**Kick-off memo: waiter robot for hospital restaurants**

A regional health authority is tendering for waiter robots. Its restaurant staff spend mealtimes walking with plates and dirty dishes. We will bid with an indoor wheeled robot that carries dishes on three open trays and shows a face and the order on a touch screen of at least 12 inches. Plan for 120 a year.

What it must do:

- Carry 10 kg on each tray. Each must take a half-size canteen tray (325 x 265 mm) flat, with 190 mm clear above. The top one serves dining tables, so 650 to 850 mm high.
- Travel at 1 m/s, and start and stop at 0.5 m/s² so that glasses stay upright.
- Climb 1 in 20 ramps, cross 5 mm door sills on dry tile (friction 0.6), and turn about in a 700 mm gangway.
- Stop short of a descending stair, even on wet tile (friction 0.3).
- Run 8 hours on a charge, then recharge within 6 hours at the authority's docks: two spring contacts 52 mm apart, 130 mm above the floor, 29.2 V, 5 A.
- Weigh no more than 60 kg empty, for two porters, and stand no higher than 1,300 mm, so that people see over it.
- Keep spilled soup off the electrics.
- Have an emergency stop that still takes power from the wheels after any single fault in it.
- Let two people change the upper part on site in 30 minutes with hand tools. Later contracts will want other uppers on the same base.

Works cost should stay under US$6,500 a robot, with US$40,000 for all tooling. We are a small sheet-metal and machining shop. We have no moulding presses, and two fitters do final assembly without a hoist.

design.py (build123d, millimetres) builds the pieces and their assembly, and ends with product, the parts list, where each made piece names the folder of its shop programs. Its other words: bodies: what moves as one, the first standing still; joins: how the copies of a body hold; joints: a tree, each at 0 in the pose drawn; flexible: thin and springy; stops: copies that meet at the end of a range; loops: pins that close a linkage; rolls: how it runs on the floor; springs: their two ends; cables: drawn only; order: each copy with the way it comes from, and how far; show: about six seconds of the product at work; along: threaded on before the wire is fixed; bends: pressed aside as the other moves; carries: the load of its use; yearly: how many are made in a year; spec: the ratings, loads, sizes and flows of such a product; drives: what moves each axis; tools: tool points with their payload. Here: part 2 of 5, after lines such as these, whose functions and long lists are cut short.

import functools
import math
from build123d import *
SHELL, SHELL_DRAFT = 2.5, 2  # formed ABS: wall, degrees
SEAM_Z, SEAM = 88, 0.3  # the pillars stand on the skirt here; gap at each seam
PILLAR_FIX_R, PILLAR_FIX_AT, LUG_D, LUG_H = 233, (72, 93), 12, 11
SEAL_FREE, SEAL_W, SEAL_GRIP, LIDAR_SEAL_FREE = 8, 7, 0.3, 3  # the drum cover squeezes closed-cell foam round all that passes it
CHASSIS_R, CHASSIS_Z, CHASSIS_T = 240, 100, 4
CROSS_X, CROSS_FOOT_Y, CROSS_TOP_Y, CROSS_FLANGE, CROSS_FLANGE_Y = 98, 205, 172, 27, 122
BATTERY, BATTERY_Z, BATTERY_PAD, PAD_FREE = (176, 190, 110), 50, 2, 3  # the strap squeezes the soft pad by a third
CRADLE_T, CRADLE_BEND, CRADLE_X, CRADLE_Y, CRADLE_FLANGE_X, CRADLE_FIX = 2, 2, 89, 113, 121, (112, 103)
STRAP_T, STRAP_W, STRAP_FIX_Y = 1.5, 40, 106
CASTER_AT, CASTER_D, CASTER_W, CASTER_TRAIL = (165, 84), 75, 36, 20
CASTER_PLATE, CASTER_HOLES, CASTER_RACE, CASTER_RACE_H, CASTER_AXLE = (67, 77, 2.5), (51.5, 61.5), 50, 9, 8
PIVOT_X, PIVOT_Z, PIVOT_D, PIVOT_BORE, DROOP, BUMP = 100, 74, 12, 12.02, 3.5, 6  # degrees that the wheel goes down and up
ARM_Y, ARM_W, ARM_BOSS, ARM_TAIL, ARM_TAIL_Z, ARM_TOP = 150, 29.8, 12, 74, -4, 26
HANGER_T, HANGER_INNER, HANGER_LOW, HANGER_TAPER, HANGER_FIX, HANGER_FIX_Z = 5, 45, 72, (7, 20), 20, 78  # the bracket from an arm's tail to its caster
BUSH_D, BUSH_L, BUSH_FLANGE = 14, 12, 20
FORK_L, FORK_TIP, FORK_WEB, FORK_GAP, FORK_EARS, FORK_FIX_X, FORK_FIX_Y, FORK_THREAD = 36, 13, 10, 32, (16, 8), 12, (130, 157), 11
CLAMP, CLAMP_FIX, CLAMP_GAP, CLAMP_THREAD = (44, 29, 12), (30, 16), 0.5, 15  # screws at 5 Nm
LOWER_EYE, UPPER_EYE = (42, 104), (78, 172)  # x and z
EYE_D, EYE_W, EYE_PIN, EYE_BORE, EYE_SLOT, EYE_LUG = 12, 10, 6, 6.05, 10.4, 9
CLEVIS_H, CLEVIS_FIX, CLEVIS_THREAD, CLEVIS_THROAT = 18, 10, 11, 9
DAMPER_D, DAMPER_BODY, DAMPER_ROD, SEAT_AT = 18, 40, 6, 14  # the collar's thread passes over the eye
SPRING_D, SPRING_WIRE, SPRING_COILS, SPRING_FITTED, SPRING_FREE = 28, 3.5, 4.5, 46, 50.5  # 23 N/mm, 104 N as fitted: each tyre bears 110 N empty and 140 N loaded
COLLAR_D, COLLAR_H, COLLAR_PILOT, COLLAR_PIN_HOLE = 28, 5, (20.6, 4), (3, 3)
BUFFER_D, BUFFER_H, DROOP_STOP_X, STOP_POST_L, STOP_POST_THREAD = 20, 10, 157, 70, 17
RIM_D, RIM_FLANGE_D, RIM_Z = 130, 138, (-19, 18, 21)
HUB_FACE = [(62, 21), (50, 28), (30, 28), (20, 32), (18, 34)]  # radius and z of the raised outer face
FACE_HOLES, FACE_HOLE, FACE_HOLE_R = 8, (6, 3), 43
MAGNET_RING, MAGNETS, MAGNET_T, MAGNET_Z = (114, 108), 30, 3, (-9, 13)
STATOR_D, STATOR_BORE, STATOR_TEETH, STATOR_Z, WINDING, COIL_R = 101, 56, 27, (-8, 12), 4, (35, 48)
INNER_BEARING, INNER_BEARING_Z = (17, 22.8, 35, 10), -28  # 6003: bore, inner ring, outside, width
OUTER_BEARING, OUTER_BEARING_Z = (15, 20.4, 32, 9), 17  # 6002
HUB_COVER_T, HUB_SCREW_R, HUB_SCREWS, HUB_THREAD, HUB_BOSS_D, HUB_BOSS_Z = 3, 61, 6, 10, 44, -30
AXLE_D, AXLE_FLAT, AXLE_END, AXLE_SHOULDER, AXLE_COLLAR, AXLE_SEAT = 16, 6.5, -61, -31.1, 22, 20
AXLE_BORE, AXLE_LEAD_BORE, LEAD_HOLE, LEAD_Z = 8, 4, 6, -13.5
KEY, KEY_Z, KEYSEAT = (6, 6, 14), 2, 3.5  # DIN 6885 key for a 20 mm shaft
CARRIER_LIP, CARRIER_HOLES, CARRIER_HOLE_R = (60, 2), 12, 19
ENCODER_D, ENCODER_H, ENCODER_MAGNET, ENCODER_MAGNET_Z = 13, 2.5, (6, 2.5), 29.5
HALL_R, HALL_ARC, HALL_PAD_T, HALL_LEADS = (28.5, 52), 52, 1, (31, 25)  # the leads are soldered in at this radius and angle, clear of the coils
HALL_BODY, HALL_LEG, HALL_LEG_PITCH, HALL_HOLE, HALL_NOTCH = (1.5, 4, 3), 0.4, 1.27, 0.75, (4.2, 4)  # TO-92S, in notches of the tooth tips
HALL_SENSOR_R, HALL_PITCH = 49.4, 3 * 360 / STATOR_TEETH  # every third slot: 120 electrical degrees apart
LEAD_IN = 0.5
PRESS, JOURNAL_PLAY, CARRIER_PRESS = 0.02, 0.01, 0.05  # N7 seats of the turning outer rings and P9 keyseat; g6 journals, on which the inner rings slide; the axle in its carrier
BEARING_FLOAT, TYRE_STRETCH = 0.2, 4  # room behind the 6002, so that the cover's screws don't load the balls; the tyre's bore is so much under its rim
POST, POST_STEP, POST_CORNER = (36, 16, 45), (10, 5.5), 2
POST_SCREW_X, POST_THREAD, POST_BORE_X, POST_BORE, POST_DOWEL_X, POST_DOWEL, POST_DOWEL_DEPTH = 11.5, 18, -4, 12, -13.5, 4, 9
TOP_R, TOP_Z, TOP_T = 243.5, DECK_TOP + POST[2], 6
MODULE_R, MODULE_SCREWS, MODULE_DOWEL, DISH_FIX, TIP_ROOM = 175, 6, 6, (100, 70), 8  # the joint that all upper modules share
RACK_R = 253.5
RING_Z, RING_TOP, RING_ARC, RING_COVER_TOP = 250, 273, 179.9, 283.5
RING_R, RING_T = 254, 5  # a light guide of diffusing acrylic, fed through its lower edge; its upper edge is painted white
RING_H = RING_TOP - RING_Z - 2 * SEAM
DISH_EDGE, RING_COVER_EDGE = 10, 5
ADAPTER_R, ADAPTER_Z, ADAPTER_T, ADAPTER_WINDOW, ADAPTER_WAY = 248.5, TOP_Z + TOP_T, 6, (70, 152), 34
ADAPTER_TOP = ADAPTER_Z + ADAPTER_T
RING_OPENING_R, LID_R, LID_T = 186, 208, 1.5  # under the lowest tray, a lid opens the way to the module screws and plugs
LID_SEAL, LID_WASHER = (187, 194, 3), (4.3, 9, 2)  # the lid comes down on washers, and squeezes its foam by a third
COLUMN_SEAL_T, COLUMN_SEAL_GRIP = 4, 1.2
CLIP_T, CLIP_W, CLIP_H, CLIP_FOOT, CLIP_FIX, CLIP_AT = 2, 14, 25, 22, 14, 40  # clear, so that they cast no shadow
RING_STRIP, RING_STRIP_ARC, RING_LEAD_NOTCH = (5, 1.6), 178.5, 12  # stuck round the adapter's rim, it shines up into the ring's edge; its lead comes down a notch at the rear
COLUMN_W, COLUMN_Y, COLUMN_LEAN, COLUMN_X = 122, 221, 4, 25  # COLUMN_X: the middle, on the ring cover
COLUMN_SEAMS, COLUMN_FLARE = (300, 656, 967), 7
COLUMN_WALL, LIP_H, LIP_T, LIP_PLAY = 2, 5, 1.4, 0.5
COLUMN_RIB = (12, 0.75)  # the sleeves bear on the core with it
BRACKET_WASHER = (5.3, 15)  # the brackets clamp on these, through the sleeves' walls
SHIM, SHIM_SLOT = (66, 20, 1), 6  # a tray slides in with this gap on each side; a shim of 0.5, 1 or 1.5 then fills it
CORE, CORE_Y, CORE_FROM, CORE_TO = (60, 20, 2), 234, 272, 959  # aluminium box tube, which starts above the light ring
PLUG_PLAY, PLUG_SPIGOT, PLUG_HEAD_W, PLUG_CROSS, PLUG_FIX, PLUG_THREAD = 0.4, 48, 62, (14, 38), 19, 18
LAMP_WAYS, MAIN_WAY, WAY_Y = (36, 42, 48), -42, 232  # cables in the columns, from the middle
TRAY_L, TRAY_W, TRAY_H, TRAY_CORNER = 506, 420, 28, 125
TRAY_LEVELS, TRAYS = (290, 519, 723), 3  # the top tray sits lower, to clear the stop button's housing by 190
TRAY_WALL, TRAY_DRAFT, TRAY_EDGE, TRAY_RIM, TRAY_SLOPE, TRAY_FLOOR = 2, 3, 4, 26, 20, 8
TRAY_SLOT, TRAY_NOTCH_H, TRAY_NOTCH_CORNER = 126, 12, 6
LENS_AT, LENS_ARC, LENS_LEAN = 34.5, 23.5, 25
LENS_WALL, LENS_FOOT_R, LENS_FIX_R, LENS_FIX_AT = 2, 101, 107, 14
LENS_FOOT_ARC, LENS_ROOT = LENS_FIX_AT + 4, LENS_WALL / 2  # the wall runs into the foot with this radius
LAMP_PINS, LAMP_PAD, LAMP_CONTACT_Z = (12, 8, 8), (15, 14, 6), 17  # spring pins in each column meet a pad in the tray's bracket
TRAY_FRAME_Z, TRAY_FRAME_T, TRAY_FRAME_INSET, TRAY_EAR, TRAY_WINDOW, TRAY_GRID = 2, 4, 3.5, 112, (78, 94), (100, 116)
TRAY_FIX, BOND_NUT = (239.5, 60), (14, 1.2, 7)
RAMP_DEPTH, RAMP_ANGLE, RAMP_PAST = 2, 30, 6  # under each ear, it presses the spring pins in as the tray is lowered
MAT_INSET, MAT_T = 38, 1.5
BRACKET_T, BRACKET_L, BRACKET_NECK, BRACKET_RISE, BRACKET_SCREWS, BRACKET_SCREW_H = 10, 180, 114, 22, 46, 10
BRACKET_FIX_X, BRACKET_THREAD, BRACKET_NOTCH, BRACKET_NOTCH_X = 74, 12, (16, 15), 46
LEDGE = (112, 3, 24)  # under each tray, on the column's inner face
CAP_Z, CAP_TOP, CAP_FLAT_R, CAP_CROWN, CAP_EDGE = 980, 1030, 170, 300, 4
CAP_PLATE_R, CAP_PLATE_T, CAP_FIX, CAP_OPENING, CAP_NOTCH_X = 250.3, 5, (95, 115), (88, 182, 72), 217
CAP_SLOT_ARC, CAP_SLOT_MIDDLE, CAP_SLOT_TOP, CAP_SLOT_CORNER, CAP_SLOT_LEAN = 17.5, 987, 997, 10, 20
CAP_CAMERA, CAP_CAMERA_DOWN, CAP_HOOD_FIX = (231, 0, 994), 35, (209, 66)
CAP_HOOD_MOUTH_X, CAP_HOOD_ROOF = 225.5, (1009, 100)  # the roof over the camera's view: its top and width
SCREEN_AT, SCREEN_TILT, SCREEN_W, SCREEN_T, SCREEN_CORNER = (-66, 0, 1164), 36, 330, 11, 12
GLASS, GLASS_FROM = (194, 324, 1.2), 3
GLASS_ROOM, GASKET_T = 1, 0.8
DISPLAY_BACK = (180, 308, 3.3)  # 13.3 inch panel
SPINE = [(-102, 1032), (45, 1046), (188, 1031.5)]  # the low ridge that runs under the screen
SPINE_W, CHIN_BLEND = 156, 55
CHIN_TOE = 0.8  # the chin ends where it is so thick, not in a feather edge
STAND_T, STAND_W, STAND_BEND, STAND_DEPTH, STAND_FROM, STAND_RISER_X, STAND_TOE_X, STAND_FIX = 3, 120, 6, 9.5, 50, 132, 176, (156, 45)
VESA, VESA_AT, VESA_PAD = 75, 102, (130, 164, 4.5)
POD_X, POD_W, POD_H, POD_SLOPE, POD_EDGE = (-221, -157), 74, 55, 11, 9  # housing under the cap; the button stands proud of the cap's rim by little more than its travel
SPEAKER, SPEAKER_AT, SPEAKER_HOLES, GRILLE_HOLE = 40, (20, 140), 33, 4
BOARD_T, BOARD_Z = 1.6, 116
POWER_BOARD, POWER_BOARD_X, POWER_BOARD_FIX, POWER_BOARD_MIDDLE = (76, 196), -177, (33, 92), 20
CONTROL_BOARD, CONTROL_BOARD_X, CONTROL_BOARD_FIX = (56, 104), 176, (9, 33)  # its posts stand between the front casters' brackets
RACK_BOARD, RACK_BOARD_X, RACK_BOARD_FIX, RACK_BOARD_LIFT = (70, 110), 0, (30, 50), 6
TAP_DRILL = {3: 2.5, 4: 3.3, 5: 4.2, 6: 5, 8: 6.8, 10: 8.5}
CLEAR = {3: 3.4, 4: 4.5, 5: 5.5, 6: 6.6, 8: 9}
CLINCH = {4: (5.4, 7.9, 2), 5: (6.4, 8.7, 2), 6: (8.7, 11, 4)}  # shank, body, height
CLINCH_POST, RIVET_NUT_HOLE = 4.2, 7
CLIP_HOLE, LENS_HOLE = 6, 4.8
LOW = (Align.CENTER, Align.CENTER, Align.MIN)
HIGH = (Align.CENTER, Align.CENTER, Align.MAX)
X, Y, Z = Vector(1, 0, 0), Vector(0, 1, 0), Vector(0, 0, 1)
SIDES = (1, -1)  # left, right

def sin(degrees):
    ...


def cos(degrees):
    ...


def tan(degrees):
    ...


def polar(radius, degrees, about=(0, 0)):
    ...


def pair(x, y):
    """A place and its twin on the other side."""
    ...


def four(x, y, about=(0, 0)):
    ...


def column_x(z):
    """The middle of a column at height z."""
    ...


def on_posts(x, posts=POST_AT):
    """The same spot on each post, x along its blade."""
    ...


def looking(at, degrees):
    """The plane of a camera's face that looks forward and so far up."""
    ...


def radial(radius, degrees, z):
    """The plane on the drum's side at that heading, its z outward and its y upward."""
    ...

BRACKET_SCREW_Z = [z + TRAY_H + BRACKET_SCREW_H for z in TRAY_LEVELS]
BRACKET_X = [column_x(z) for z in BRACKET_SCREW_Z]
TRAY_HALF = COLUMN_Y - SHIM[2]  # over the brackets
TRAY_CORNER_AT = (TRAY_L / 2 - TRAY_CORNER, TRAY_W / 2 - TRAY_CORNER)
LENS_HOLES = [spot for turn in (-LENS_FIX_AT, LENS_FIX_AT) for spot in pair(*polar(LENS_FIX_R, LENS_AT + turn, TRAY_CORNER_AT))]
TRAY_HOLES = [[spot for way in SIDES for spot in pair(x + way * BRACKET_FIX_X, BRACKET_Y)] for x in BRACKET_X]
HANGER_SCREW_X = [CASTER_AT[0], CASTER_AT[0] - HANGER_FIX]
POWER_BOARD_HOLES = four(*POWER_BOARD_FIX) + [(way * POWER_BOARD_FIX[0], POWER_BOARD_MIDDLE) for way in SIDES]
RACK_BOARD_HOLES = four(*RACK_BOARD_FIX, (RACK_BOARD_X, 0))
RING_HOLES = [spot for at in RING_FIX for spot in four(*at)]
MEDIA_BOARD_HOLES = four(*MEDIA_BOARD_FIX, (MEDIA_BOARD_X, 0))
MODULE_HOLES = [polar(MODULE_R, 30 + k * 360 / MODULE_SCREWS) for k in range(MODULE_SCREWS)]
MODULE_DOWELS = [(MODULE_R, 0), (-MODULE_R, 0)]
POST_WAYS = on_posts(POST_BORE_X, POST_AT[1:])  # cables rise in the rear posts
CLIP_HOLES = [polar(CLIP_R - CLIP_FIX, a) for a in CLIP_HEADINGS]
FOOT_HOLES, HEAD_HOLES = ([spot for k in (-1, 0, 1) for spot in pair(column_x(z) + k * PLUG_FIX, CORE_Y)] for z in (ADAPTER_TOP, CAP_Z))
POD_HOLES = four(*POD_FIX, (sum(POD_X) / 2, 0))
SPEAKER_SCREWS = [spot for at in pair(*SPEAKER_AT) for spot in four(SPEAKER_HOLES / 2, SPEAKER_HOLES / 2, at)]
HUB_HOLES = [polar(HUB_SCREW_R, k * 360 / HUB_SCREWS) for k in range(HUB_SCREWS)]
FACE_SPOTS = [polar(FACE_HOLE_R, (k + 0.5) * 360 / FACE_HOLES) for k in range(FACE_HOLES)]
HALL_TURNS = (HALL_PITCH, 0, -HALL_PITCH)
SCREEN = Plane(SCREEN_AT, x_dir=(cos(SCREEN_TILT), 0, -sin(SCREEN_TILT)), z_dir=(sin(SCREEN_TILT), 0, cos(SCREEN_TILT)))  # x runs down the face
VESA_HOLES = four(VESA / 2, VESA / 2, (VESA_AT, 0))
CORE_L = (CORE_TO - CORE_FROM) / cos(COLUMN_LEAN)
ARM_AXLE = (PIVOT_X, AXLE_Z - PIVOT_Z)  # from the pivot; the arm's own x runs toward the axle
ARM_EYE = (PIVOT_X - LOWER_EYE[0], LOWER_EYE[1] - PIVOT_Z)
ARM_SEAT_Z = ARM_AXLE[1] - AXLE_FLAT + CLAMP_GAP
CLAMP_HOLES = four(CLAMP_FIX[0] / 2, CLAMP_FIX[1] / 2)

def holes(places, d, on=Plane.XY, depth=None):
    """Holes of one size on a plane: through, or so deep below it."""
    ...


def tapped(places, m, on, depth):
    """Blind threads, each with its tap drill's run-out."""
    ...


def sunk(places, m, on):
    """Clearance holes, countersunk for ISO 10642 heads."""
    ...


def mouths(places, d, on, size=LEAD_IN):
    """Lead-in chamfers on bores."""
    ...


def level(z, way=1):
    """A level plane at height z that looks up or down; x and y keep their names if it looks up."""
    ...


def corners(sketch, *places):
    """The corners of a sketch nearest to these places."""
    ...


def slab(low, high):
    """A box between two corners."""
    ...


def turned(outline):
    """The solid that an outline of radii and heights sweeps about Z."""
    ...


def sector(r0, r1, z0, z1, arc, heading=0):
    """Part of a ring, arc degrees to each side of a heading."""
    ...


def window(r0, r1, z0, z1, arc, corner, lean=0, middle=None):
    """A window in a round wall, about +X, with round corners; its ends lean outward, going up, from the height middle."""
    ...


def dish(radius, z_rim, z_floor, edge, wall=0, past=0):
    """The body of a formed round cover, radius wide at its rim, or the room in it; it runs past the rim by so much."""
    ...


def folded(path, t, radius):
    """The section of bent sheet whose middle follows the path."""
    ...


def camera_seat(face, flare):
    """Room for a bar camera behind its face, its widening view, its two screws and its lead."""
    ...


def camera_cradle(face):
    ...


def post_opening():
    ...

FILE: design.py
def make_post():
    length, width, height = POST
    with BuildPart() as post:
        with BuildSketch():
            RectangleRounded(length, width, POST_CORNER)
        extrude(amount=height)
        with Locations((-length / 2, 0, height)):
            Box(2 * POST_STEP[0], width, 2 * POST_STEP[1], mode=Mode.SUBTRACT)
        holes([(POST_SCREW_X, 0)], TAP_DRILL[8])
        for end in (level(height), level(0, -1)):
            holes([(POST_SCREW_X, 0)], 8, end, POST_THREAD)
        holes([(POST_BORE_X, 0)], POST_BORE)
        holes([(POST_DOWEL_X, 0)], POST_DOWEL, level(0, -1), POST_DOWEL_DEPTH)
    return post.part


def make_top_plate():
    with BuildPart() as plate:
        Cylinder(TOP_R, TOP_T, align=LOW)
        sunk(on_posts(POST_SCREW_X), 8, level(TOP_T))
        holes(POST_WAYS, POST_BORE + 0.5)
        holes(MODULE_HOLES, 6)
        holes(MODULE_DOWELS, MODULE_DOWEL)
        holes(four(*DISH_FIX), 4)
    return plate.part


def hat(t, half_width, depth, half_flanges):
    """The middle of a trough with a flange on each side, so wide inside, from its floor's outer face."""
    wall = half_width + t / 2
    return [(-half_flanges, depth), (-wall, depth), (-wall, t / 2), (wall, t / 2), (wall, depth), (half_flanges, depth)]


STRAP_H = BATTERY_PAD + BATTERY[2] + STRAP_T
CRADLE_PATH = hat(CRADLE_T, CRADLE_X, CHASSIS_Z - BATTERY_Z + BATTERY_PAD + CRADLE_T / 2, CRADLE_FLANGE_X)
STRAP_PATH = [(y, STRAP_H - z) for y, z in hat(STRAP_T, BATTERY[1] / 2 + 0.5, STRAP_H - STRAP_T / 2, CRADLE_Y)]


def make_battery_cradle():
    with BuildPart() as cradle:
        extrude(Plane.XZ * folded(CRADLE_PATH, CRADLE_T, CRADLE_BEND), amount=CRADLE_Y, both=True)
        holes(four(*CRADLE_FIX), CLEAR[6])
        holes(pair(0, STRAP_FIX_Y), CLINCH[4][0])
    return cradle.part


def make_battery_strap():
    with BuildPart() as strap:
        extrude(Plane.YZ * folded(STRAP_PATH, STRAP_T, STRAP_T), amount=STRAP_W / 2, both=True)
        holes(pair(0, STRAP_FIX_Y), CLEAR[4])
    return strap.part


def make_battery_pad():
    with BuildPart() as pad:
        with BuildSketch():
            RectangleRounded(*BATTERY[:2], 8)
        extrude(amount=PAD_FREE)
    return pad.part


# ---------------------------------------------------------------- suspension


def cheek(y):
    """The face of a milled piece that looks along Y, y from its middle; only places on the X axis keep their sign."""
    return Plane((0, y, 0), x_dir=X, z_dir=Y * math.copysign(1, y))


def cross_bore(at, d, width):
    """A bore along Y through the middle of a piece, with a lead-in at each end."""
    for side in SIDES:
        end = Plane((at[0], side * width / 2, at[1]), z_dir=Y * side)
        holes([(0, 0)], d, end, width)
        mouths([(0, 0)], d, end)


def arm_outline():
    (axle_x, axle_z), (eye_x, eye_z), seat = ARM_AXLE, ARM_EYE, ARM_SEAT_Z
    knees = [(axle_x - 26, seat), (axle_x - 50, -ARM_BOSS), (-ARM_BOSS, -ARM_BOSS), (-3 * ARM_BOSS, ARM_TAIL_Z), (eye_x - 30, ARM_BOSS), (eye_x + EYE_LUG + 6, ARM_TOP)]
    ends = [(axle_x + 24, seat), (-ARM_TAIL, ARM_TAIL_Z), (-ARM_TAIL, ARM_BOSS), (axle_x + 24, ARM_TOP)]
    crest = [(eye_x - EYE_LUG + 3, eye_z + EYE_LUG), (eye_x + EYE_LUG - 2, eye_z + EYE_LUG)]
    with BuildSketch() as outline:
        Polygon(*[ends[0], *knees[:4], *ends[1:3], knees[4], *crest, knees[5], ends[3]][::-1], align=None)
        fillet(corners(outline, *knees, *crest), 8)
        fillet(corners(outline, *ends), 2)
        with Locations((axle_x, axle_z - 10)):
            SlotCenterToCenter(20, AXLE_D + 0.1, rotation=90, mode=Mode.SUBTRACT)  # bed of the axle
    return outline.sketch


ARM_POCKET_Z = ARM_EYE[1] - EYE_D / 2 - 2
ARM_TAIL_HOLES = [(PIVOT_X - x, HANGER_FIX_Z - PIVOT_Z) for x in HANGER_SCREW_X]


def arm_pocket():
    with BuildSketch() as pocket:
        with Locations((ARM_EYE[0] - 6, 0)):
            SlotOverall(44, EYE_SLOT)
    return pocket.sketch


def make_swing_arm():
    with BuildPart() as arm:
        extrude(Plane.XZ * arm_outline(), amount=ARM_W / 2, both=True)
        cross_bore((0, 0), BUSH_D, ARM_W)
        cross_bore(ARM_EYE, EYE_BORE, ARM_W)
        holes(ARM_TAIL_HOLES, CLEAR[6], Plane.XZ)
        extrude(level(ARM_POCKET_Z) * arm_pocket(), amount=30, mode=Mode.SUBTRACT)
        tapped([(ARM_AXLE[0] + x, y) for x, y in CLAMP_HOLES], 6, level(ARM_SEAT_Z, -1), CLAMP_THREAD)
    return arm.part


HANGER_FACE = ARM_Y - ARM_W / 2 - CASTER_AT[1]  # from the caster's swivel to the arm's cheek
HANGER_PATH = [(HANGER_INNER - CASTER_AT[1], HANGER_T / 2), (HANGER_FACE - HANGER_T / 2, HANGER_T / 2), (HANGER_FACE - HANGER_T / 2, HANGER_LOW - CHASSIS_Z)]
HANGER_CHEEK = Plane((0, HANGER_FACE, HANGER_FIX_Z - CHASSIS_Z), x_dir=X, z_dir=Y)
HANGER_THREADS = [(k * HANGER_FIX, 0) for k in (-1, 0, 1)]  # each side uses the middle one and the one behind it
HANGER_CASTER = four(CASTER_HOLES[0] / 2, CASTER_HOLES[1] / 2)


def make_caster_bracket():
    """Built about the caster's swivel, its underside on the caster's plate."""
    low, half = HANGER_LOW - CHASSIS_Z, CASTER_PLATE[0] / 2
    with BuildPart() as bracket:
        extrude(Plane.YZ * folded(HANGER_PATH, HANGER_T, HANGER_T), amount=half, both=True)
        with BuildSketch(Plane.XZ):
            Polygon((half - HANGER_TAPER[0], low), (half, low), (half, low + HANGER_TAPER[1]), align=None)
            mirror(about=Plane.YZ)
        extrude(amount=HANGER_FACE + 1, both=True, mode=Mode.SUBTRACT)  # the corners clear the skirt
        holes(HANGER_CASTER, 6, level(HANGER_T), HANGER_T)
        holes(HANGER_THREADS, 6, HANGER_CHEEK, HANGER_T)
    return bracket.part


def make_axle_clamp():
    with BuildPart() as clamp:
        with BuildSketch():
            RectangleRounded(*CLAMP[:2], 3)
        extrude(amount=CLAMP[2])
        holes(CLAMP_HOLES, CLEAR[6])
    return clamp.part


def fork_outline():
    top = CHASSIS_Z - PIVOT_Z
    with BuildSketch() as outline:
        Polygon((-FORK_L / 2, top), (-FORK_L / 2, top - FORK_WEB - 2), (-9, -FORK_TIP), (9, -FORK_TIP), (FORK_L / 2, top - FORK_WEB - 2), (FORK_L / 2, top), align=None)
        fillet(outline.vertices().group_by(Axis.Y)[0], 10)
    return outline.sketch


FORK_INNER, FORK_OUTER = -FORK_GAP / 2 - FORK_EARS[0], FORK_GAP / 2 + FORK_EARS[1]
FORK_THREADS = [(way * FORK_FIX_X, y - ARM_Y) for way in SIDES for y in FORK_FIX_Y]


def make_pivot_fork():
    top = CHASSIS_Z - PIVOT_Z
    with BuildPart() as fork:
        extrude(Plane.XZ.offset(-FORK_OUTER) * fork_outline(), amount=FORK_OUTER - FORK_INNER, dir=-Y)
        with Locations((0, 0, top - FORK_WEB)):
            Box(2 * FORK_L, FORK_GAP, 50, align=HIGH, mode=Mode.SUBTRACT)
        holes([(0, 0)], 10, cheek(FORK_INNER), FORK_EARS[0])
        holes([(0, 0)], PIVOT_BORE, cheek(FORK_OUTER), FORK_EARS[1])
        mouths([(0, 0)], PIVOT_BORE, cheek(FORK_OUTER))
        tapped([at for at in FORK_THREADS if at[1] < -FORK_GAP / 2], 6, level(top), FORK_THREAD)
        holes([at for at in FORK_THREADS if at[1] > -FORK_GAP / 2], 6, level(top), FORK_WEB)
    return fork.part


CLEVIS_REACH = CROSS_X - UPPER_EYE[0]


def clevis_outline():
    with BuildSketch() as outline:
        Circle(CLEVIS_H / 2)
        Rectangle(CLEVIS_REACH, CLEVIS_H, align=(Align.MIN, Align.CENTER))
    return outline.sketch


def make_damper_clevis():
    with BuildPart() as clevis:
        extrude(Plane.XZ * clevis_outline(), amount=ARM_W / 2, both=True)
        with Locations((CLEVIS_THROAT, 0, 0)):
            Box(30, EYE_SLOT, CLEVIS_H, align=(Align.MAX, Align.CENTER, Align.CENTER), mode=Mode.SUBTRACT)
        cross_bore((0, 0), EYE_BORE, ARM_W)
        tapped([(way * CLEVIS_FIX, 0) for way in SIDES], 5, Plane.YZ.offset(CLEVIS_REACH), CLEVIS_THREAD)
    return clevis.part


def make_spring():
    with BuildPart() as spring:
        Cylinder(SPRING_D / 2, SPRING_FITTED, align=LOW)
        Hole(SPRING_D / 2 - SPRING_WIRE)
    return spring.part


COLLAR_OUTLINE = [(COLLAR_D / 2 - LEAD_IN, COLLAR_H), (COLLAR_D / 2, COLLAR_H - LEAD_IN), (COLLAR_D / 2, 0), (COLLAR_PILOT[0] / 2, 0), (COLLAR_PILOT[0] / 2, LEAD_IN - COLLAR_PILOT[1]), (COLLAR_PILOT[0] / 2 - LEAD_IN, -COLLAR_PILOT[1])]

COLLAR_LOCK, *COLLAR_PIN_FACES = (radial(COLLAR_D / 2, heading, COLLAR_H / 2) for heading in (90, 0, 180, 270))


def make_preload_collar():
    with BuildPart() as collar:
        add(turned([(0, COLLAR_H), *COLLAR_OUTLINE, (0, -COLLAR_PILOT[1])]))
        Hole(DAMPER_D / 2)  # M18 x 1, on the damper's body
        holes([(0, 0)], 3, COLLAR_LOCK, COLLAR_D / 2)
        for face in COLLAR_PIN_FACES:
            holes([(0, 0)], COLLAR_PIN_HOLE[0], face, COLLAR_PIN_HOLE[1])  # for a pin spanner
    return collar.part


def make_stop_post():
    with BuildPart() as post:
        Cylinder(BUFFER_D / 2, STOP_POST_L, align=LOW)
        chamfer(post.edges().filter_by(GeomType.CIRCLE), LEAD_IN)
        for end in (level(STOP_POST_L), level(0, -1)):
            tapped([(0, 0)], 6, end, STOP_POST_THREAD)
    return post.part


# ---------------------------------------------------------------- hub motor

INNER_SHOULDER = INNER_BEARING_Z + INNER_BEARING[3]
AXLE_TIP = OUTER_BEARING_Z + OUTER_BEARING[3]
AXLE_STEPS = [(AXLE_D, AXLE_END, AXLE_SHOULDER), (INNER_BEARING[0] - JOURNAL_PLAY, AXLE_SHOULDER, INNER_SHOULDER), (AXLE_COLLAR, INNER_SHOULDER, STATOR_Z[0] - CARRIER_LIP[1]),
              (AXLE_SEAT + CARRIER_PRESS, STATOR_Z[0] - CARRIER_LIP[1], OUTER_BEARING_Z - BEARING_FLOAT), (OUTER_BEARING[0] - JOURNAL_PLAY, OUTER_BEARING_Z - BEARING_FLOAT, AXLE_TIP)]  # diameter, from, to
AXLE_OUTLINE = [point for d, z0, z1 in AXLE_STEPS[:2] for point in ((d / 2 - 0.3, z0), (d / 2, z0 + 0.3), (d / 2, z1))] + [(AXLE_COLLAR / 2, z) for z in AXLE_STEPS[2][1:]] + [
    point for d, z0, z1 in AXLE_STEPS[3:] for point in ((d / 2, z0), (d / 2, z1 - LEAD_IN), (d / 2 - LEAD_IN, z1))]
AXLE_BORE_L = LEAD_Z + LEAD_HOLE / 2 + 1 - AXLE_END

def make_axle():
    with BuildPart() as axle:
        add(turned([(0, AXLE_END), *AXLE_OUTLINE, (0, AXLE_TIP)]))
        holes([(0, 0)], AXLE_BORE, level(AXLE_END, -1), AXLE_BORE_L)
        mouths([(0, 0)], AXLE_BORE, level(AXLE_END, -1))
        holes([(0, 0)], AXLE_LEAD_BORE)
        with Locations((0, AXLE_FLAT, AXLE_SHOULDER)):
            Box(AXLE_D, 5, 40, align=(Align.CENTER, Align.MIN, Align.MAX), mode=Mode.SUBTRACT)  # flat for the clamp
        holes([(0, 0)], LEAD_HOLE, Plane((0, AXLE_COLLAR / 2, LEAD_Z), z_dir=Y), AXLE_COLLAR / 2)
        with BuildSketch(Plane((0, AXLE_SEAT / 2 - KEYSEAT, KEY_Z), x_dir=Z, z_dir=Y)):
            SlotOverall(KEY[2], KEY[0] - PRESS)
        extrude(amount=KEY[1], mode=Mode.SUBTRACT)
    return axle.part


CARRIER_Z = STATOR_Z[0] - CARRIER_LIP[1]
CARRIER_OUTLINE = [(CARRIER_LIP[0] / 2, CARRIER_Z), (CARRIER_LIP[0] / 2, STATOR_Z[0]), (STATOR_BORE / 2 - 0.02, STATOR_Z[0]), (STATOR_BORE / 2 - 0.02, STATOR_Z[1] - LEAD_IN), (STATOR_BORE / 2 - 0.02 - LEAD_IN, STATOR_Z[1])]
CARRIER_WINDOWS = [polar(CARRIER_HOLE_R, 30 + 120 * k) for k in range(3)]
KEYWAY_TO = AXLE_SEAT / 2 - KEYSEAT + KEY[1] + 0.3


def make_stator_carrier():
    with BuildPart() as carrier:
        add(turned([(0, CARRIER_Z), *CARRIER_OUTLINE, (0, STATOR_Z[1])]))
        holes([(0, 0)], AXLE_SEAT)
        mouths([(0, 0)], AXLE_SEAT, level(CARRIER_Z, -1))
        holes(CARRIER_WINDOWS, CARRIER_HOLES)
        Box(KEY[0], KEYWAY_TO, 60, align=(Align.CENTER, Align.MIN, Align.CENTER), mode=Mode.SUBTRACT)
    return carrier.part


SHELL_SEAT_R, COVER_SEAT_R = (OUTER_BEARING[2] - PRESS) / 2, (INNER_BEARING[2] - PRESS) / 2
HUB_OUTSIDE = [(RIM_D / 2 - 1, RIM_Z[0]), (RIM_D / 2, RIM_Z[0] + 1), (RIM_D / 2, RIM_Z[1]), (RIM_FLANGE_D / 2, RIM_Z[1]), (RIM_FLANGE_D / 2, RIM_Z[2] - LEAD_IN), (RIM_FLANGE_D / 2 - LEAD_IN, RIM_Z[2]), *HUB_FACE]
HUB_INSIDE = [(MAGNET_RING[0] / 2 + LEAD_IN, RIM_Z[0]), (MAGNET_RING[0] / 2, RIM_Z[0] + LEAD_IN), (MAGNET_RING[0] / 2, MAGNET_Z[1]), (MAGNET_RING[1] / 2, MAGNET_Z[1]), (MAGNET_RING[1] / 2, OUTER_BEARING_Z),
              (SHELL_SEAT_R + LEAD_IN, OUTER_BEARING_Z), (SHELL_SEAT_R, OUTER_BEARING_Z + LEAD_IN), (SHELL_SEAT_R, AXLE_TIP), (13.5, AXLE_TIP), (13.5, ENCODER_MAGNET_Z)]


def make_hub_shell():
    with BuildPart() as shell:
        add(turned([*HUB_OUTSIDE, (0, HUB_FACE[-1][1]), (0, ENCODER_MAGNET_Z), *HUB_INSIDE[::-1]]))
        holes([(0, 0)], ENCODER_MAGNET[0] + 0.1, level(ENCODER_MAGNET_Z, -1), ENCODER_MAGNET[1])
        tapped(HUB_HOLES, 4, level(RIM_Z[0], -1), HUB_THREAD)
        holes(FACE_SPOTS, FACE_HOLE[0], level(HUB_FACE[1][1]), FACE_HOLE[1])
    return shell.part


HUB_COVER_Z = RIM_Z[0] - HUB_COVER_T
SPIGOT_R, SPIGOT_Z = MAGNET_RING[0] / 2 - 0.02, RIM_Z[0] + 3
COVER_OUTSIDE = [(HUB_BOSS_D / 2 - 1, HUB_BOSS_Z), (HUB_BOSS_D / 2 + 6, HUB_COVER_Z), (RIM_FLANGE_D / 2 - LEAD_IN, HUB_COVER_Z), (RIM_FLANGE_D / 2, HUB_COVER_Z + LEAD_IN), (RIM_FLANGE_D / 2, RIM_Z[0]),
                 (SPIGOT_R, RIM_Z[0]), (SPIGOT_R, SPIGOT_Z - LEAD_IN), (SPIGOT_R - LEAD_IN, SPIGOT_Z)]
COVER_INSIDE = [(MAGNET_RING[1] / 2, SPIGOT_Z), (MAGNET_RING[1] / 2, INNER_SHOULDER), (COVER_SEAT_R + LEAD_IN, INNER_SHOULDER), (COVER_SEAT_R, INNER_SHOULDER - LEAD_IN),
                (COVER_SEAT_R, INNER_BEARING_Z), (14.5, INNER_BEARING_Z), (14.5, HUB_BOSS_Z)]


def make_hub_cover():
    with BuildPart() as cover:
        add(turned([*COVER_OUTSIDE, *COVER_INSIDE]))
        holes(HUB_HOLES, CLEAR[4])
    return cover.part


HALL_LEGS = [polar(k * HALL_LEG_PITCH, turn + 90, polar(HALL_SENSOR_R, turn)) for turn in HALL_TURNS for k in (-1, 0, 1)]


def make_hall_board():
    with BuildPart() as board:
        add(sector(*HALL_R, 0, BOARD_T, HALL_ARC))
        holes(HALL_LEGS, HALL_HOLE)
    return board.part


def make_hall_pad():
    """Insulates the board from the coils' ends."""
    with BuildPart() as pad:
        add(sector(*COIL_R, 0, HALL_PAD_T, HALL_ARC))
    return pad.part


def circuit_board(size, screws):
    with BuildPart() as board:
        with BuildSketch():
            RectangleRounded(*size, 3)
        extrude(amount=BOARD_T)
        holes(screws, 3.2)
    return board.part


def make_power_board():
    return circuit_board(POWER_BOARD, POWER_BOARD_HOLES)


def make_control_board():
    return circuit_board(CONTROL_BOARD, four(*CONTROL_BOARD_FIX))


def make_rack_board():
    return circuit_board(RACK_BOARD, four(*RACK_BOARD_FIX))


# ---------------------------------------------------------------- light ring


def ring_dish_body(wall=0, past=0):
    return dish(RACK_R, RING_Z, TOP_Z - SHELL, DISH_EDGE, wall, past)


def make_ring_dish():
    with BuildPart() as shell:
        add(ring_dish_body())
        add(ring_dish_body(SHELL, 1), mode=Mode.SUBTRACT)
        extrude(post_opening(), amount=RING_Z, mode=Mode.SUBTRACT)
        holes(four(*DISH_FIX), CLEAR[4])
        holes(MODULE_HOLES, TIP_ROOM)  # the module screws pass the whole top plate
    return shell.part


def make_light_ring():
    with BuildPart() as ring:
        add(sector(RING_R - RING_T, RING_R, 0, RING_H, RING_ARC))  # the joint is at the rear
    return ring.part


def column_openings():
    with BuildSketch() as openings:
        with Locations(*pair(COLUMN_X, COLUMN_Y + 29.5)):
            RectangleRounded(COLUMN_W + 3, 60, 3)
    return openings.sketch


def ring_cover_body(wall=0, past=0):
    return dish(RACK_R, RING_TOP, RING_COVER_TOP, RING_COVER_EDGE, wall, past)


def make_ring_cover():
    with BuildPart() as cover:
        add(ring_cover_body())
        add(ring_cover_body(SHELL, 1), mode=Mode.SUBTRACT)
        extrude(column_openings(), amount=RING_COVER_TOP + 1, mode=Mode.SUBTRACT)
        holes([(0, 0)], 2 * RING_OPENING_R)
        holes(RING_HOLES, CLEAR[4])
    return cover.part


def make_ring_lid():
    with BuildPart() as lid:
        Cylinder(LID_R, LID_T, align=LOW)
        holes(RING_HOLES, CLEAR[4])
    return lid.part


def make_lid_gasket():
    with BuildPart() as gasket:
        Cylinder(LID_SEAL[1], LID_SEAL[2], align=LOW)
        Hole(LID_SEAL[0])
    return gasket.part


COLUMN_SEAL_Z = RING_COVER_TOP - SHELL - COLUMN_SEAL_T / 2


def make_column_gasket():
    """Lies under the ring cover and hugs a column's boot; turned over, it fits the other side."""
    with BuildPart() as gasket:
        with BuildSketch():
            with Locations((column_x(COLUMN_SEAL_Z), COLUMN_Y + 20)):
                RectangleRounded(COLUMN_W + 2 * SEAL_W + 3, 40 + 2 * SEAL_W + 1, SEAL_W)
                Rectangle(COLUMN_W - 2 * COLUMN_SEAL_GRIP, 40 - 2 * COLUMN_SEAL_GRIP, mode=Mode.SUBTRACT)
            Circle(RACK_R - RING_COVER_EDGE - 0.5, mode=Mode.INTERSECT)
        extrude(amount=COLUMN_SEAL_T)
    return gasket.part


CLIP_PATH = [(-CLIP_FOOT, CLIP_T / 2), (-CLIP_T / 2, CLIP_T / 2), (-CLIP_T / 2, CLIP_H)]


def make_ring_clip():
    with BuildPart() as clip:
        extrude(Plane.XZ * folded(CLIP_PATH, CLIP_T, CLIP_T), amount=CLIP_W / 2, both=True)
        holes([(-CLIP_FIX, 0)], CLIP_HOLE)
    return clip.part


def make_adapter():
    with BuildPart() as adapter:
        Cylinder(ADAPTER_R, ADAPTER_T, align=LOW)
        with BuildSketch() as windows:
            Circle(ADAPTER_WINDOW[1])
            Rectangle(2 * ADAPTER_WINDOW[0], 2 * ADAPTER_R, mode=Mode.SUBTRACT)
            fillet([v for v in windows.vertices() if abs(v.Y) > 1], 12)
        extrude(amount=ADAPTER_T, mode=Mode.SUBTRACT)
        holes(MODULE_HOLES, CLEAR[6])
        holes(MODULE_DOWELS[:1], MODULE_DOWEL + 0.1)
        with BuildSketch():
            with Locations(MODULE_DOWELS[1]):
                SlotOverall(MODULE_DOWEL + 4, MODULE_DOWEL + 0.3)  # the second dowel only clocks the rack
            with Locations((-ADAPTER_R, 0)):
                SlotOverall(4 * RING_LEAD_NOTCH, RING_LEAD_NOTCH)
        extrude(amount=ADAPTER_T, mode=Mode.SUBTRACT)
        holes(POST_WAYS, ADAPTER_WAY)
        sunk(FOOT_HOLES, 6, level(0, -1))
        holes(RING_HOLES + CLIP_HOLES, 4)
        holes(RACK_BOARD_HOLES, 3)
    return adapter.part


# ---------------------------------------------------------------- columns


def column_body(inset, z0, z1):
    """The left column between two heights, or what lies so far inside it."""
    half = COLUMN_W / 2 - inset
    with BuildPart() as body:
        with BuildSketch(Plane.XZ.offset(-COLUMN_Y - inset)):
            Polygon((column_x(z0) - half, z0), (column_x(z0) + half, z0), (column_x(z1) + half, z1), (column_x(z1) - half, z1), align=None)
        extrude(amount=40, dir=Y)
        Cylinder(RACK_R - inset, 2 * CAP_TOP, align=LOW, mode=Mode.INTERSECT)
    return body.part


def column_flare(z, way):
    """Where the column runs out into the ring cover (way 1) or the cap (-1)."""
    with BuildPart() as flare:
        with BuildSketch(Plane.XZ.offset(-COLUMN_Y)):
            with Locations((column_x(z), z + way * COLUMN_FLARE / 2)):
                Rectangle(COLUMN_W + 2 * COLUMN_FLARE - 4, COLUMN_FLARE)
            rise = z + way * (COLUMN_FLARE + 0.6)
            with Locations(*[(column_x(rise) + end * (COLUMN_W / 2 + COLUMN_FLARE - 0.1), rise) for end in SIDES]):
                Circle(COLUMN_FLARE, mode=Mode.SUBTRACT)
        extrude(amount=40, dir=Y)
        Cylinder(RACK_R, 2 * CAP_TOP, align=LOW, mode=Mode.INTERSECT)
    return flare.part


COLUMN_FACE = Plane((0, COLUMN_Y, 0), x_dir=X, z_dir=-Y)  # the left column's inner face: x, z
COLUMN_ENDS = (RING_TOP, *COLUMN_SEAMS, CAP_Z)
LAMP_CONTACTS = [(x + BRACKET_NOTCH_X, z + LAMP_CONTACT_Z) for x, z in zip(BRACKET_X, TRAY_LEVELS)]


@functools.cache
def column_cover(part, side):
    """One of the four sleeves of a column, counted from below: boot, lower, upper, collar."""
    z0, z1 = COLUMN_ENDS[part] + SEAM * (part > 0), COLUMN_ENDS[part + 1]
    with BuildPart() as cover:
        add(column_body(0, z0, z1))
        if part in (0, 3):
            add(column_flare(RING_COVER_TOP + SEAM, 1) if part == 0 else column_flare(CAP_Z, -1))
        add(column_body(COLUMN_WALL, z0 - 1, z1 + 1), mode=Mode.SUBTRACT)
        with BuildSketch(COLUMN_FACE.offset(-COLUMN_WALL)):
            Polygon(*[(column_x(z) + end * COLUMN_RIB[0] / 2, z) for z, end in ((z0, -1), (z0, 1), (z1, 1), (z1, -1))], align=None)
        extrude(amount=COLUMN_RIB[1], dir=Y)
        if part < 3:  # lips that locate the next sleeve
            lips = (column_body(COLUMN_WALL - 0.5, z1 - LIP_H, z1) + column_body(COLUMN_WALL + LIP_PLAY, z1 - 1, z1 + LIP_H)) - column_body(COLUMN_WALL + LIP_PLAY + LIP_T, z1 - 2 * LIP_H, z1 + 2 * LIP_H)
            add(lips - slab((column_x(z1) - COLUMN_W / 2 + 8, 0, z0), (column_x(z1) + COLUMN_W / 2 - 8, RACK_R, CAP_TOP)))
        for tray_z, screw_z, x, contact in zip(TRAY_LEVELS, BRACKET_SCREW_Z, BRACKET_X, LAMP_CONTACTS):
            top = tray_z + TRAY_FRAME_Z
            if z0 < top < z1:
                height = min(LEDGE[2], top - RING_COVER_TOP - 1)
                with BuildSketch(COLUMN_FACE) as ledge:
                    with Locations((column_x(top), top - height / 2)):
                        Rectangle(LEDGE[0], height)
                    fillet(ledge.vertices().group_by(Axis.Y)[0], min(10, height - 1))
                extrude(amount=LEDGE[1])
            holes([(x + end * BRACKET_SCREWS / 2, screw_z) for end in SIDES], BRACKET_WASHER[1] + 1, COLUMN_FACE, COLUMN_WALL + 0.1)
            with Locations(COLUMN_FACE), Locations(contact):
                Box(LAMP_PINS[0] + 0.2, LAMP_PINS[1] + 0.2, COLUMN_WALL + 0.1, align=HIGH, mode=Mode.SUBTRACT)
        if side < 0:
            mirror(about=Plane.XZ, mode=Mode.REPLACE)
    return cover.part


def make_left_boot():
    return column_cover(0, 1)


def make_right_boot():
    return column_cover(0, -1)


def make_left_lower_sleeve():
    return column_cover(1, 1)


def make_right_lower_sleeve():
    return column_cover(1, -1)


def make_left_upper_sleeve():
    return column_cover(2, 1)


def make_right_upper_sleeve():
    return column_cover(2, -1)


def make_left_collar():
    return column_cover(3, 1)


def make_right_collar():
    return column_cover(3, -1)


CORE_NUTS = [(end * BRACKET_SCREWS / 2 * cos(COLUMN_LEAN), (z - CORE_FROM) / cos(COLUMN_LEAN) - end * BRACKET_SCREWS / 2 * sin(COLUMN_LEAN)) for z in BRACKET_SCREW_Z for end in SIDES]  # across, along
CORE_CROSS = [*PLUG_CROSS, *(CORE_L - z for z in PLUG_CROSS)]


def column_core(side):
    width, depth, wall = CORE
    with BuildPart() as core:
        with BuildSketch():
            Rectangle(width, depth)
            Rectangle(width - 2 * wall, depth - 2 * wall, mode=Mode.SUBTRACT)
        extrude(amount=CORE_L)
        for x, z in CORE_NUTS:
            holes([(0, 0)], RIVET_NUT_HOLE, Plane((x, -side * depth / 2, z), z_dir=-Y * side), wall)
        for z in CORE_CROSS:
            holes([(0, 0)], CLEAR[5], Plane((0, side * depth / 2, z), z_dir=Y * side), wall)
    return core.part


def make_left_core():
    return column_core(1)


def make_right_core():
    return column_core(-1)


PLUG_T, PLUG_W = CORE[1] - 2 * CORE[2] - PLUG_PLAY, CORE[0] - 2 * CORE[2] - PLUG_PLAY
PLUG_HEAD_H = (CORE_FROM - ADAPTER_TOP) / cos(COLUMN_LEAN)
PLUG_SOLE = Plane((0, 0, -PLUG_HEAD_H), x_dir=(cos(COLUMN_LEAN), 0, -sin(COLUMN_LEAN)), z_dir=(-sin(COLUMN_LEAN), 0, -cos(COLUMN_LEAN)))


def plug_outline():
    half, head, drop = PLUG_W / 2, PLUG_HEAD_W / 2, PLUG_HEAD_W / 2 * tan(COLUMN_LEAN)
    with BuildSketch() as outline:
        Polygon((head, -PLUG_HEAD_H - drop), (head, 0), (half, 0), (half, PLUG_SPIGOT), (-half, PLUG_SPIGOT), (-half, 0), (-head, 0), (-head, drop - PLUG_HEAD_H), align=None)
        chamfer(outline.vertices().group_by(Axis.Y)[-1], 2)
        with Locations(*[(end * (half + 1), 4) for end in SIDES]):
            RectangleRounded(10, 8, 3.5, mode=Mode.SUBTRACT)  # reliefs let the tube sit on the shoulders
    return outline.sketch


def make_core_plug():
    with BuildPart() as plug:
        extrude(Plane.XZ * plug_outline(), amount=PLUG_T / 2, both=True)
        holes([(0, z) for z in PLUG_CROSS], 5, Plane.XZ)
        tapped([(k * PLUG_FIX, 0) for k in (-1, 0, 1)], 6, PLUG_SOLE, PLUG_THREAD)
    return plug.part


# ---------------------------------------------------------------- trays


def tray_outline(inset):
    return RectangleRounded(TRAY_L - 2 * inset, TRAY_W - 2 * inset, TRAY_CORNER - inset)


def tray_body(wall=0, past=0):
    """A tray as a solid, or the room under it."""
    top, floor = TRAY_H - wall, TRAY_FLOOR - wall
    with BuildPart() as body:
        with BuildSketch(level(-past)):
            tray_outline(wall - past * tan(TRAY_DRAFT))
        extrude(amount=top + past, taper=TRAY_DRAFT)
        with BuildSketch(level(floor)):
            tray_outline(TRAY_RIM + (TRAY_H - floor) * tan(TRAY_SLOPE) - wall / cos(TRAY_SLOPE))
        extrude(amount=TRAY_H, taper=-TRAY_SLOPE, mode=Mode.SUBTRACT)
        fillet(body.edges().filter_by_position(Axis.Z, top - 0.01, top + 0.01), TRAY_EDGE - wall)
        fillet(body.edges().filter_by_position(Axis.Z, floor - 0.01, floor + 0.01), TRAY_EDGE + wall)
    return body.part


def lens_window(gap=0):
    return window(TRAY_CORNER - 8, TRAY_CORNER + 4, -12, TRAY_NOTCH_H - gap, LENS_ARC - math.degrees(gap / TRAY_CORNER), TRAY_NOTCH_CORNER, -LENS_LEAN, TRAY_NOTCH_H / 2)


def make_tray():
    with BuildPart() as tray:
        add(tray_body())
        add(tray_body(TRAY_WALL, 1), mode=Mode.SUBTRACT)
        for side in SIDES:
            add(Location((TRAY_CORNER_AT[0], side * TRAY_CORNER_AT[1]), side * LENS_AT) * lens_window(), mode=Mode.SUBTRACT)
            with BuildSketch(Plane.XZ.offset(side * TRAY_W / 2)):
                RectangleRounded(2 * TRAY_SLOT, 2 * TRAY_NOTCH_H, TRAY_NOTCH_CORNER)
            extrude(amount=6, both=True, mode=Mode.SUBTRACT)
    return tray.part


LENS_FIXINGS = [polar(LENS_FIX_R, turn) for turn in (-LENS_FIX_AT, LENS_FIX_AT)]


def make_tray_lens():
    """Built about the centre of the tray's corner."""
    top, inside = TRAY_NOTCH_H, TRAY_CORNER - LENS_WALL - 0.5
    with BuildPart() as lens:
        add(turned([(inside, 0), (TRAY_CORNER, 0), (TRAY_CORNER - top * tan(TRAY_DRAFT), top), (inside + top * tan(1), top)]))
        add(lens_window(0.5), mode=Mode.INTERSECT)
        with BuildSketch(Plane.XZ.rotated((0, 0, -LENS_FOOT_ARC))) as foot:
            root = (inside + TRAY_FRAME_Z * tan(1), TRAY_FRAME_Z)
            Polygon((LENS_FOOT_R, 0), (inside + 0.5, 0), (inside + 0.5, top / 2), (inside + top / 2 * tan(1), top / 2), root, (LENS_FOOT_R, TRAY_FRAME_Z), align=None)
            fillet(corners(foot, root), LENS_ROOT)
        revolve(axis=Axis.Z, revolution_arc=2 * LENS_FOOT_ARC)
        holes(LENS_FIXINGS, LENS_HOLE)
    return lens.part


RAMP_X = (LAMP_CONTACTS[-1][0] - RAMP_PAST, LAMP_CONTACTS[0][0] + RAMP_PAST)  # it serves all three levels
RAMP_TIP = TRAY_FRAME_T + 0.5  # where its slope runs out, past the frame's top
RAMP_Y = TRAY_HALF - RAMP_DEPTH + RAMP_TIP * tan(RAMP_ANGLE)


def make_tray_frame():
    with BuildPart() as frame:
        with BuildSketch():
            tray_outline(TRAY_FRAME_INSET)
            RectangleRounded(2 * TRAY_EAR, 2 * TRAY_HALF, 5)
            with GridLocations(*TRAY_GRID, 4, 3):
                RectangleRounded(*TRAY_WINDOW, 16, mode=Mode.SUBTRACT)
        extrude(amount=TRAY_FRAME_T)
        holes([spot for spots in TRAY_HOLES for spot in spots], CLEAR[5])  # one set for each level, as the columns lean
        holes(four(*TRAY_FIX), CLEAR[4])
        holes(LENS_HOLES, 3)
        with BuildSketch():
            with Locations(*pair(sum(RAMP_X) / 2, RAMP_Y)):
                SlotCenterToCenter(RAMP_X[1] - RAMP_X[0], 2 * RAMP_TIP * tan(RAMP_ANGLE))
        extrude(amount=TRAY_FRAME_T, taper=RAMP_ANGLE, mode=Mode.SUBTRACT)
    return frame.part


def make_tray_mat():
    with BuildPart() as mat:
        with BuildSketch():
            tray_outline(MAT_INSET)
        extrude(amount=MAT_T)
    return mat.part


BRACKET_RIM = TRAY_H - TRAY_FRAME_Z - TRAY_FRAME_T  # the tray's top, above the bracket's sole


def make_tray_bracket():
    end, neck, top = BRACKET_L / 2, BRACKET_NECK / 2, BRACKET_RIM + BRACKET_RISE
    with BuildPart() as bracket:
        with BuildSketch() as outline:
            with BuildLine():
                Polyline((neck, top), (-neck, top))
                Polyline((-end, BRACKET_RIM), (-end, 0), (end, 0), (end, BRACKET_RIM))
                RadiusArc((end, BRACKET_RIM), (neck, top), 38)
                RadiusArc((-neck, top), (-end, BRACKET_RIM), 38)
            make_face()
            fillet(corners(outline, (end, 0), (-end, 0)), 9)
            fillet(corners(outline, (neck, top), (-neck, top), (end, BRACKET_RIM), (-end, BRACKET_RIM)), 2)
            with Locations(*[(way * BRACKET_NOTCH_X, 0) for way in SIDES]):
                RectangleRounded(BRACKET_NOTCH[0], 2 * BRACKET_NOTCH[1], 1, mode=Mode.SUBTRACT)  # the front one takes the lamp's contact pad
        extrude(amount=BRACKET_T)
        sunk([(way * BRACKET_SCREWS / 2, BRACKET_RIM + BRACKET_SCREW_H) for way in SIDES], 5, level(BRACKET_T))
        tapped([(way * BRACKET_FIX_X, BRACKET_T / 2) for way in SIDES], 5, Plane.XZ, BRACKET_THREAD)
    return bracket.part


def make_bracket_shim():
    """Built about the line of the bracket's screws; it drops over them from above."""
    with BuildPart() as shim:
        with BuildSketch():
            with Locations((0, BRACKET_RISE - BRACKET_SCREW_H)):
                RectangleRounded(*SHIM[:2], 2, align=(Align.CENTER, Align.MAX))
            with Locations(*[(way * BRACKET_SCREWS / 2, -SHIM[1] / 2) for way in SIDES]):
                SlotCenterToCenter(SHIM[1], SHIM_SLOT, rotation=90, mode=Mode.SUBTRACT)
        extrude(amount=SHIM[2])
    return shim.part


# ---------------------------------------------------------------- cap and screen


@functools.cache
def cap_body(wall=0, past=0):
    """The cap as a solid, or the room in it."""
    crown = CAP_CROWN - wall
    with BuildPart() as body:
        with BuildSketch(Plane.XZ) as half:
            with Locations((CAP_FLAT_R, CAP_TOP - CAP_CROWN)):
                Circle(crown)
            with Locations((0, CAP_TOP - wall)):
                Rectangle(CAP_FLAT_R, CAP_CROWN, align=(Align.MIN, Align.MAX))
            rim = RACK_R - wall + past * tan(SHELL_DRAFT)
            Polygon((0, CAP_Z - past), (rim, CAP_Z - past), (rim - 100 * tan(SHELL_DRAFT), CAP_Z - past + 100), (0, CAP_Z - past + 100), align=None, mode=Mode.INTERSECT)
            fillet(corners(half, (RACK_R, CAP_TOP - 10)), CAP_EDGE - wall)
        revolve(axis=Axis.Z)
    return body.part


def cap_slot():
    return window(RACK_R - 10, RACK_R + 4, CAP_Z - 20, CAP_SLOT_TOP, CAP_SLOT_ARC, CAP_SLOT_CORNER, -CAP_SLOT_LEAN, CAP_SLOT_MIDDLE)


def cap_opening():
    with BuildSketch() as opening:
        with Locations((CAP_OPENING[0], 0)):
            RectangleRounded(CAP_OPENING[1] - CAP_OPENING[0], 2 * CAP_OPENING[2], 6, align=(Align.MIN, Align.CENTER))
    return opening.sketch


def make_cap_shell():
    with BuildPart() as shell:
        add(cap_body(0, -SEAM))
        add(cap_body(SHELL, 1), mode=Mode.SUBTRACT)
        add(cap_slot(), mode=Mode.SUBTRACT)
        extrude(cap_opening(), amount=CAP_TOP + 1, mode=Mode.SUBTRACT)
    return shell.part


CAP_PLATE_TOP = CAP_Z + CAP_PLATE_T
CAP_WAYS = pair(column_x(CAP_Z) + MAIN_WAY, WAY_Y)
POD_WAY = (POD_X[1] - 24, 0)
GRILLE = [spot for at in pair(*SPEAKER_AT) for spot in [at] + [polar(r, k * 360 / n, at) for r, n in ((7, 6), (14, 12)) for k in range(n)]]


def make_cap_plate():
    with BuildPart() as plate:
        with BuildSketch():
            Circle(CAP_PLATE_R)
            with Locations((CAP_NOTCH_X, 0)):
                RectangleRounded(60, 2 * RACK_R * sin(CAP_SLOT_ARC) + 4, 6, align=(Align.MIN, Align.CENTER), mode=Mode.SUBTRACT)
            with Locations(*[(x, y + math.copysign(10, y)) for x, y in CAP_WAYS]):
                RectangleRounded(20, 36, 6, mode=Mode.SUBTRACT)  # open, so that the cables are laid in with their plugs on
            with Locations(POD_WAY):
                RectangleRounded(14, 66, 4, mode=Mode.SUBTRACT)
        extrude(amount=CAP_PLATE_T)
        holes(HEAD_HOLES, CLEAR[6])
        holes(pair(*STAND_FIX), CLEAR[5])
        holes(four(*CAP_FIX) + POD_HOLES + pair(*CAP_HOOD_FIX), CLEAR[4])
        holes(GRILLE, GRILLE_HOLE)
        holes(MEDIA_BOARD_HOLES, CLINCH_POST)
        holes(SPEAKER_SCREWS, 3)
    return plate.part

def make_cap_hood():
    """Holds the camera that looks down from the cap's rim."""
    face, edge = looking(CAP_CAMERA, -CAP_CAMERA_DOWN), CAP_NOTCH_X + 0.5
    half = RACK_R * sin(CAP_SLOT_ARC) + 1.5
    with BuildPart() as hood:
        with BuildSketch(level(CAP_Z)):
            with Locations((edge, 0)):
                RectangleRounded(60, 2 * half, 6, align=(Align.MIN, Align.CENTER))
        extrude(amount=CAP_SLOT_TOP + 3 - CAP_Z)
        with BuildSketch(level(CAP_SLOT_TOP)):
            with Locations((edge, 0)):
                Rectangle(60, CAP_HOOD_ROOF[1], align=(Align.MIN, Align.CENTER))
        extrude(amount=CAP_HOOD_ROOF[0] - CAP_SLOT_TOP)
        with BuildSketch(level(CAP_PLATE_TOP)):
            with Locations(*pair(CAP_HOOD_FIX[0] + 4, CAP_HOOD_FIX[1])):
                SlotCenterToCenter(8, LUG_D)
        extrude(amount=LUG_H)
        add(camera_cradle(face) - slab((0, -half, 0), (edge, half, CAP_PLATE_TOP + 0.2)))
        add(cap_body(SHELL + 0.6), mode=Mode.INTERSECT)
        with BuildSketch(Plane.YZ.offset(CAP_HOOD_MOUTH_X)):
            with Locations((0, CAP_Z)):
                RectangleRounded(2 * half - 24, 2 * (CAP_SLOT_TOP - CAP_Z) - 2, 9)
        extrude(amount=40, mode=Mode.SUBTRACT)
        add(camera_seat(face, (4, 30)), mode=Mode.SUBTRACT)
        holes(pair(*CAP_HOOD_FIX), 5, level(CAP_PLATE_TOP, -1), 9)
    return hood.part


def on_screen(along, depth):
    """x and z of a point so far down the screen's face and so deep behind it."""
    point = SCREEN.from_local_coords((along, 0, -depth))
    return point.X, point.Z


def spine_body(wall=0):
    with BuildPart() as spine:
        with BuildSketch(Plane.XZ):
            with BuildLine():
                ridge = ThreePointArc(*[(x, z - wall) for x, z in SPINE])
                Polyline(ridge @ 1, (SPINE[2][0], CAP_Z + 20), (SPINE[0][0], CAP_Z + 20), ridge @ 0)
            make_face()
        extrude(amount=SPINE_W / 2 - wall, both=True)
        fillet(spine.edges().filter_by(GeomType.CIRCLE), 4 - wall)
    return spine.part


@functools.cache
def screen_body():
    """The screen with its chin, run on into the cap."""
    chin = GLASS_FROM + GLASS[0] + 8
    with BuildPart() as body:
        with BuildSketch(SCREEN):
            RectangleRounded(290, SCREEN_W, SCREEN_CORNER, align=(Align.MIN, Align.CENTER))
        extrude(amount=-SCREEN_T)
        fillet(body.faces().sort_by(Axis(SCREEN.origin, SCREEN.z_dir))[0].edges(), 5)
        with BuildSketch(Plane.XZ):
            with BuildLine():
                blend = JernArc(on_screen(chin, 0), (cos(SCREEN_TILT), -sin(SCREEN_TILT)), 2 * CHIN_BLEND, 24)
                Polyline(blend @ 1, ((blend @ 1).X, CAP_Z + 20), on_screen(chin + 20, 4), on_screen(chin, 4), blend @ 0)
            make_face()
        extrude(amount=SCREEN_W / 2, both=True)
        split(bisect_by=level(CAP_Z + 25))
    return body.part


DISPLAY_ROOM = (DISPLAY_BACK[0] + 4, DISPLAY_BACK[1] + 4, 2)  # length, width, corner


def make_display_gasket():
    with BuildPart() as gasket:
        with BuildSketch():
            RectangleRounded(*GLASS[:2], SCREEN_CORNER - GLASS_FROM)
            RectangleRounded(*DISPLAY_ROOM, mode=Mode.SUBTRACT)
        extrude(amount=GASKET_T)
    return gasket.part


def make_screen_housing():
    """Built face up, x down the face."""
    middle, floor = (GLASS_FROM + GLASS[0] / 2, 0), level(-STAND_DEPTH)
    above = screen_body() - Pos(0, 0, CHIN_TOE) * cap_body(-SEAM)
    sole = [Solid.extrude(face, -Z * CHIN_TOE) for face in above.faces() if face.normal_at().Z < -cos(SCREEN_TILT / 2)]
    with BuildPart() as housing:
        add(SCREEN.to_local_coords((above + sole) & screen_body()))
        with BuildSketch(level(1 - SCREEN_T)):
            with Locations((VESA_AT, 0)):
                RectangleRounded(*VESA_PAD[:2], 14)
        extrude(amount=-VESA_PAD[2] - 1, taper=30)
        with BuildSketch():
            with Locations(middle):
                RectangleRounded(GLASS[0] + 2 * GLASS_ROOM, GLASS[1] + 2 * GLASS_ROOM, SCREEN_CORNER - GLASS_FROM + GLASS_ROOM)
        extrude(amount=-GLASS[2] - GASKET_T, mode=Mode.SUBTRACT)
        with BuildSketch():
            with Locations(middle):
                RectangleRounded(*DISPLAY_ROOM)
        extrude(amount=-GLASS[2] - DISPLAY_BACK[2] - 0.7, mode=Mode.SUBTRACT)
        with BuildSketch(floor):
            with Locations((STAND_FROM - 2, 0)):
                RectangleRounded(230, 2 * CAP_OPENING[2], 2, align=(Align.MIN, Align.CENTER))
        extrude(amount=STAND_T + 2, mode=Mode.SUBTRACT)  # bed of the stand and the display's lead
        holes(VESA_HOLES, 4, floor, 4.8)
    return housing.part
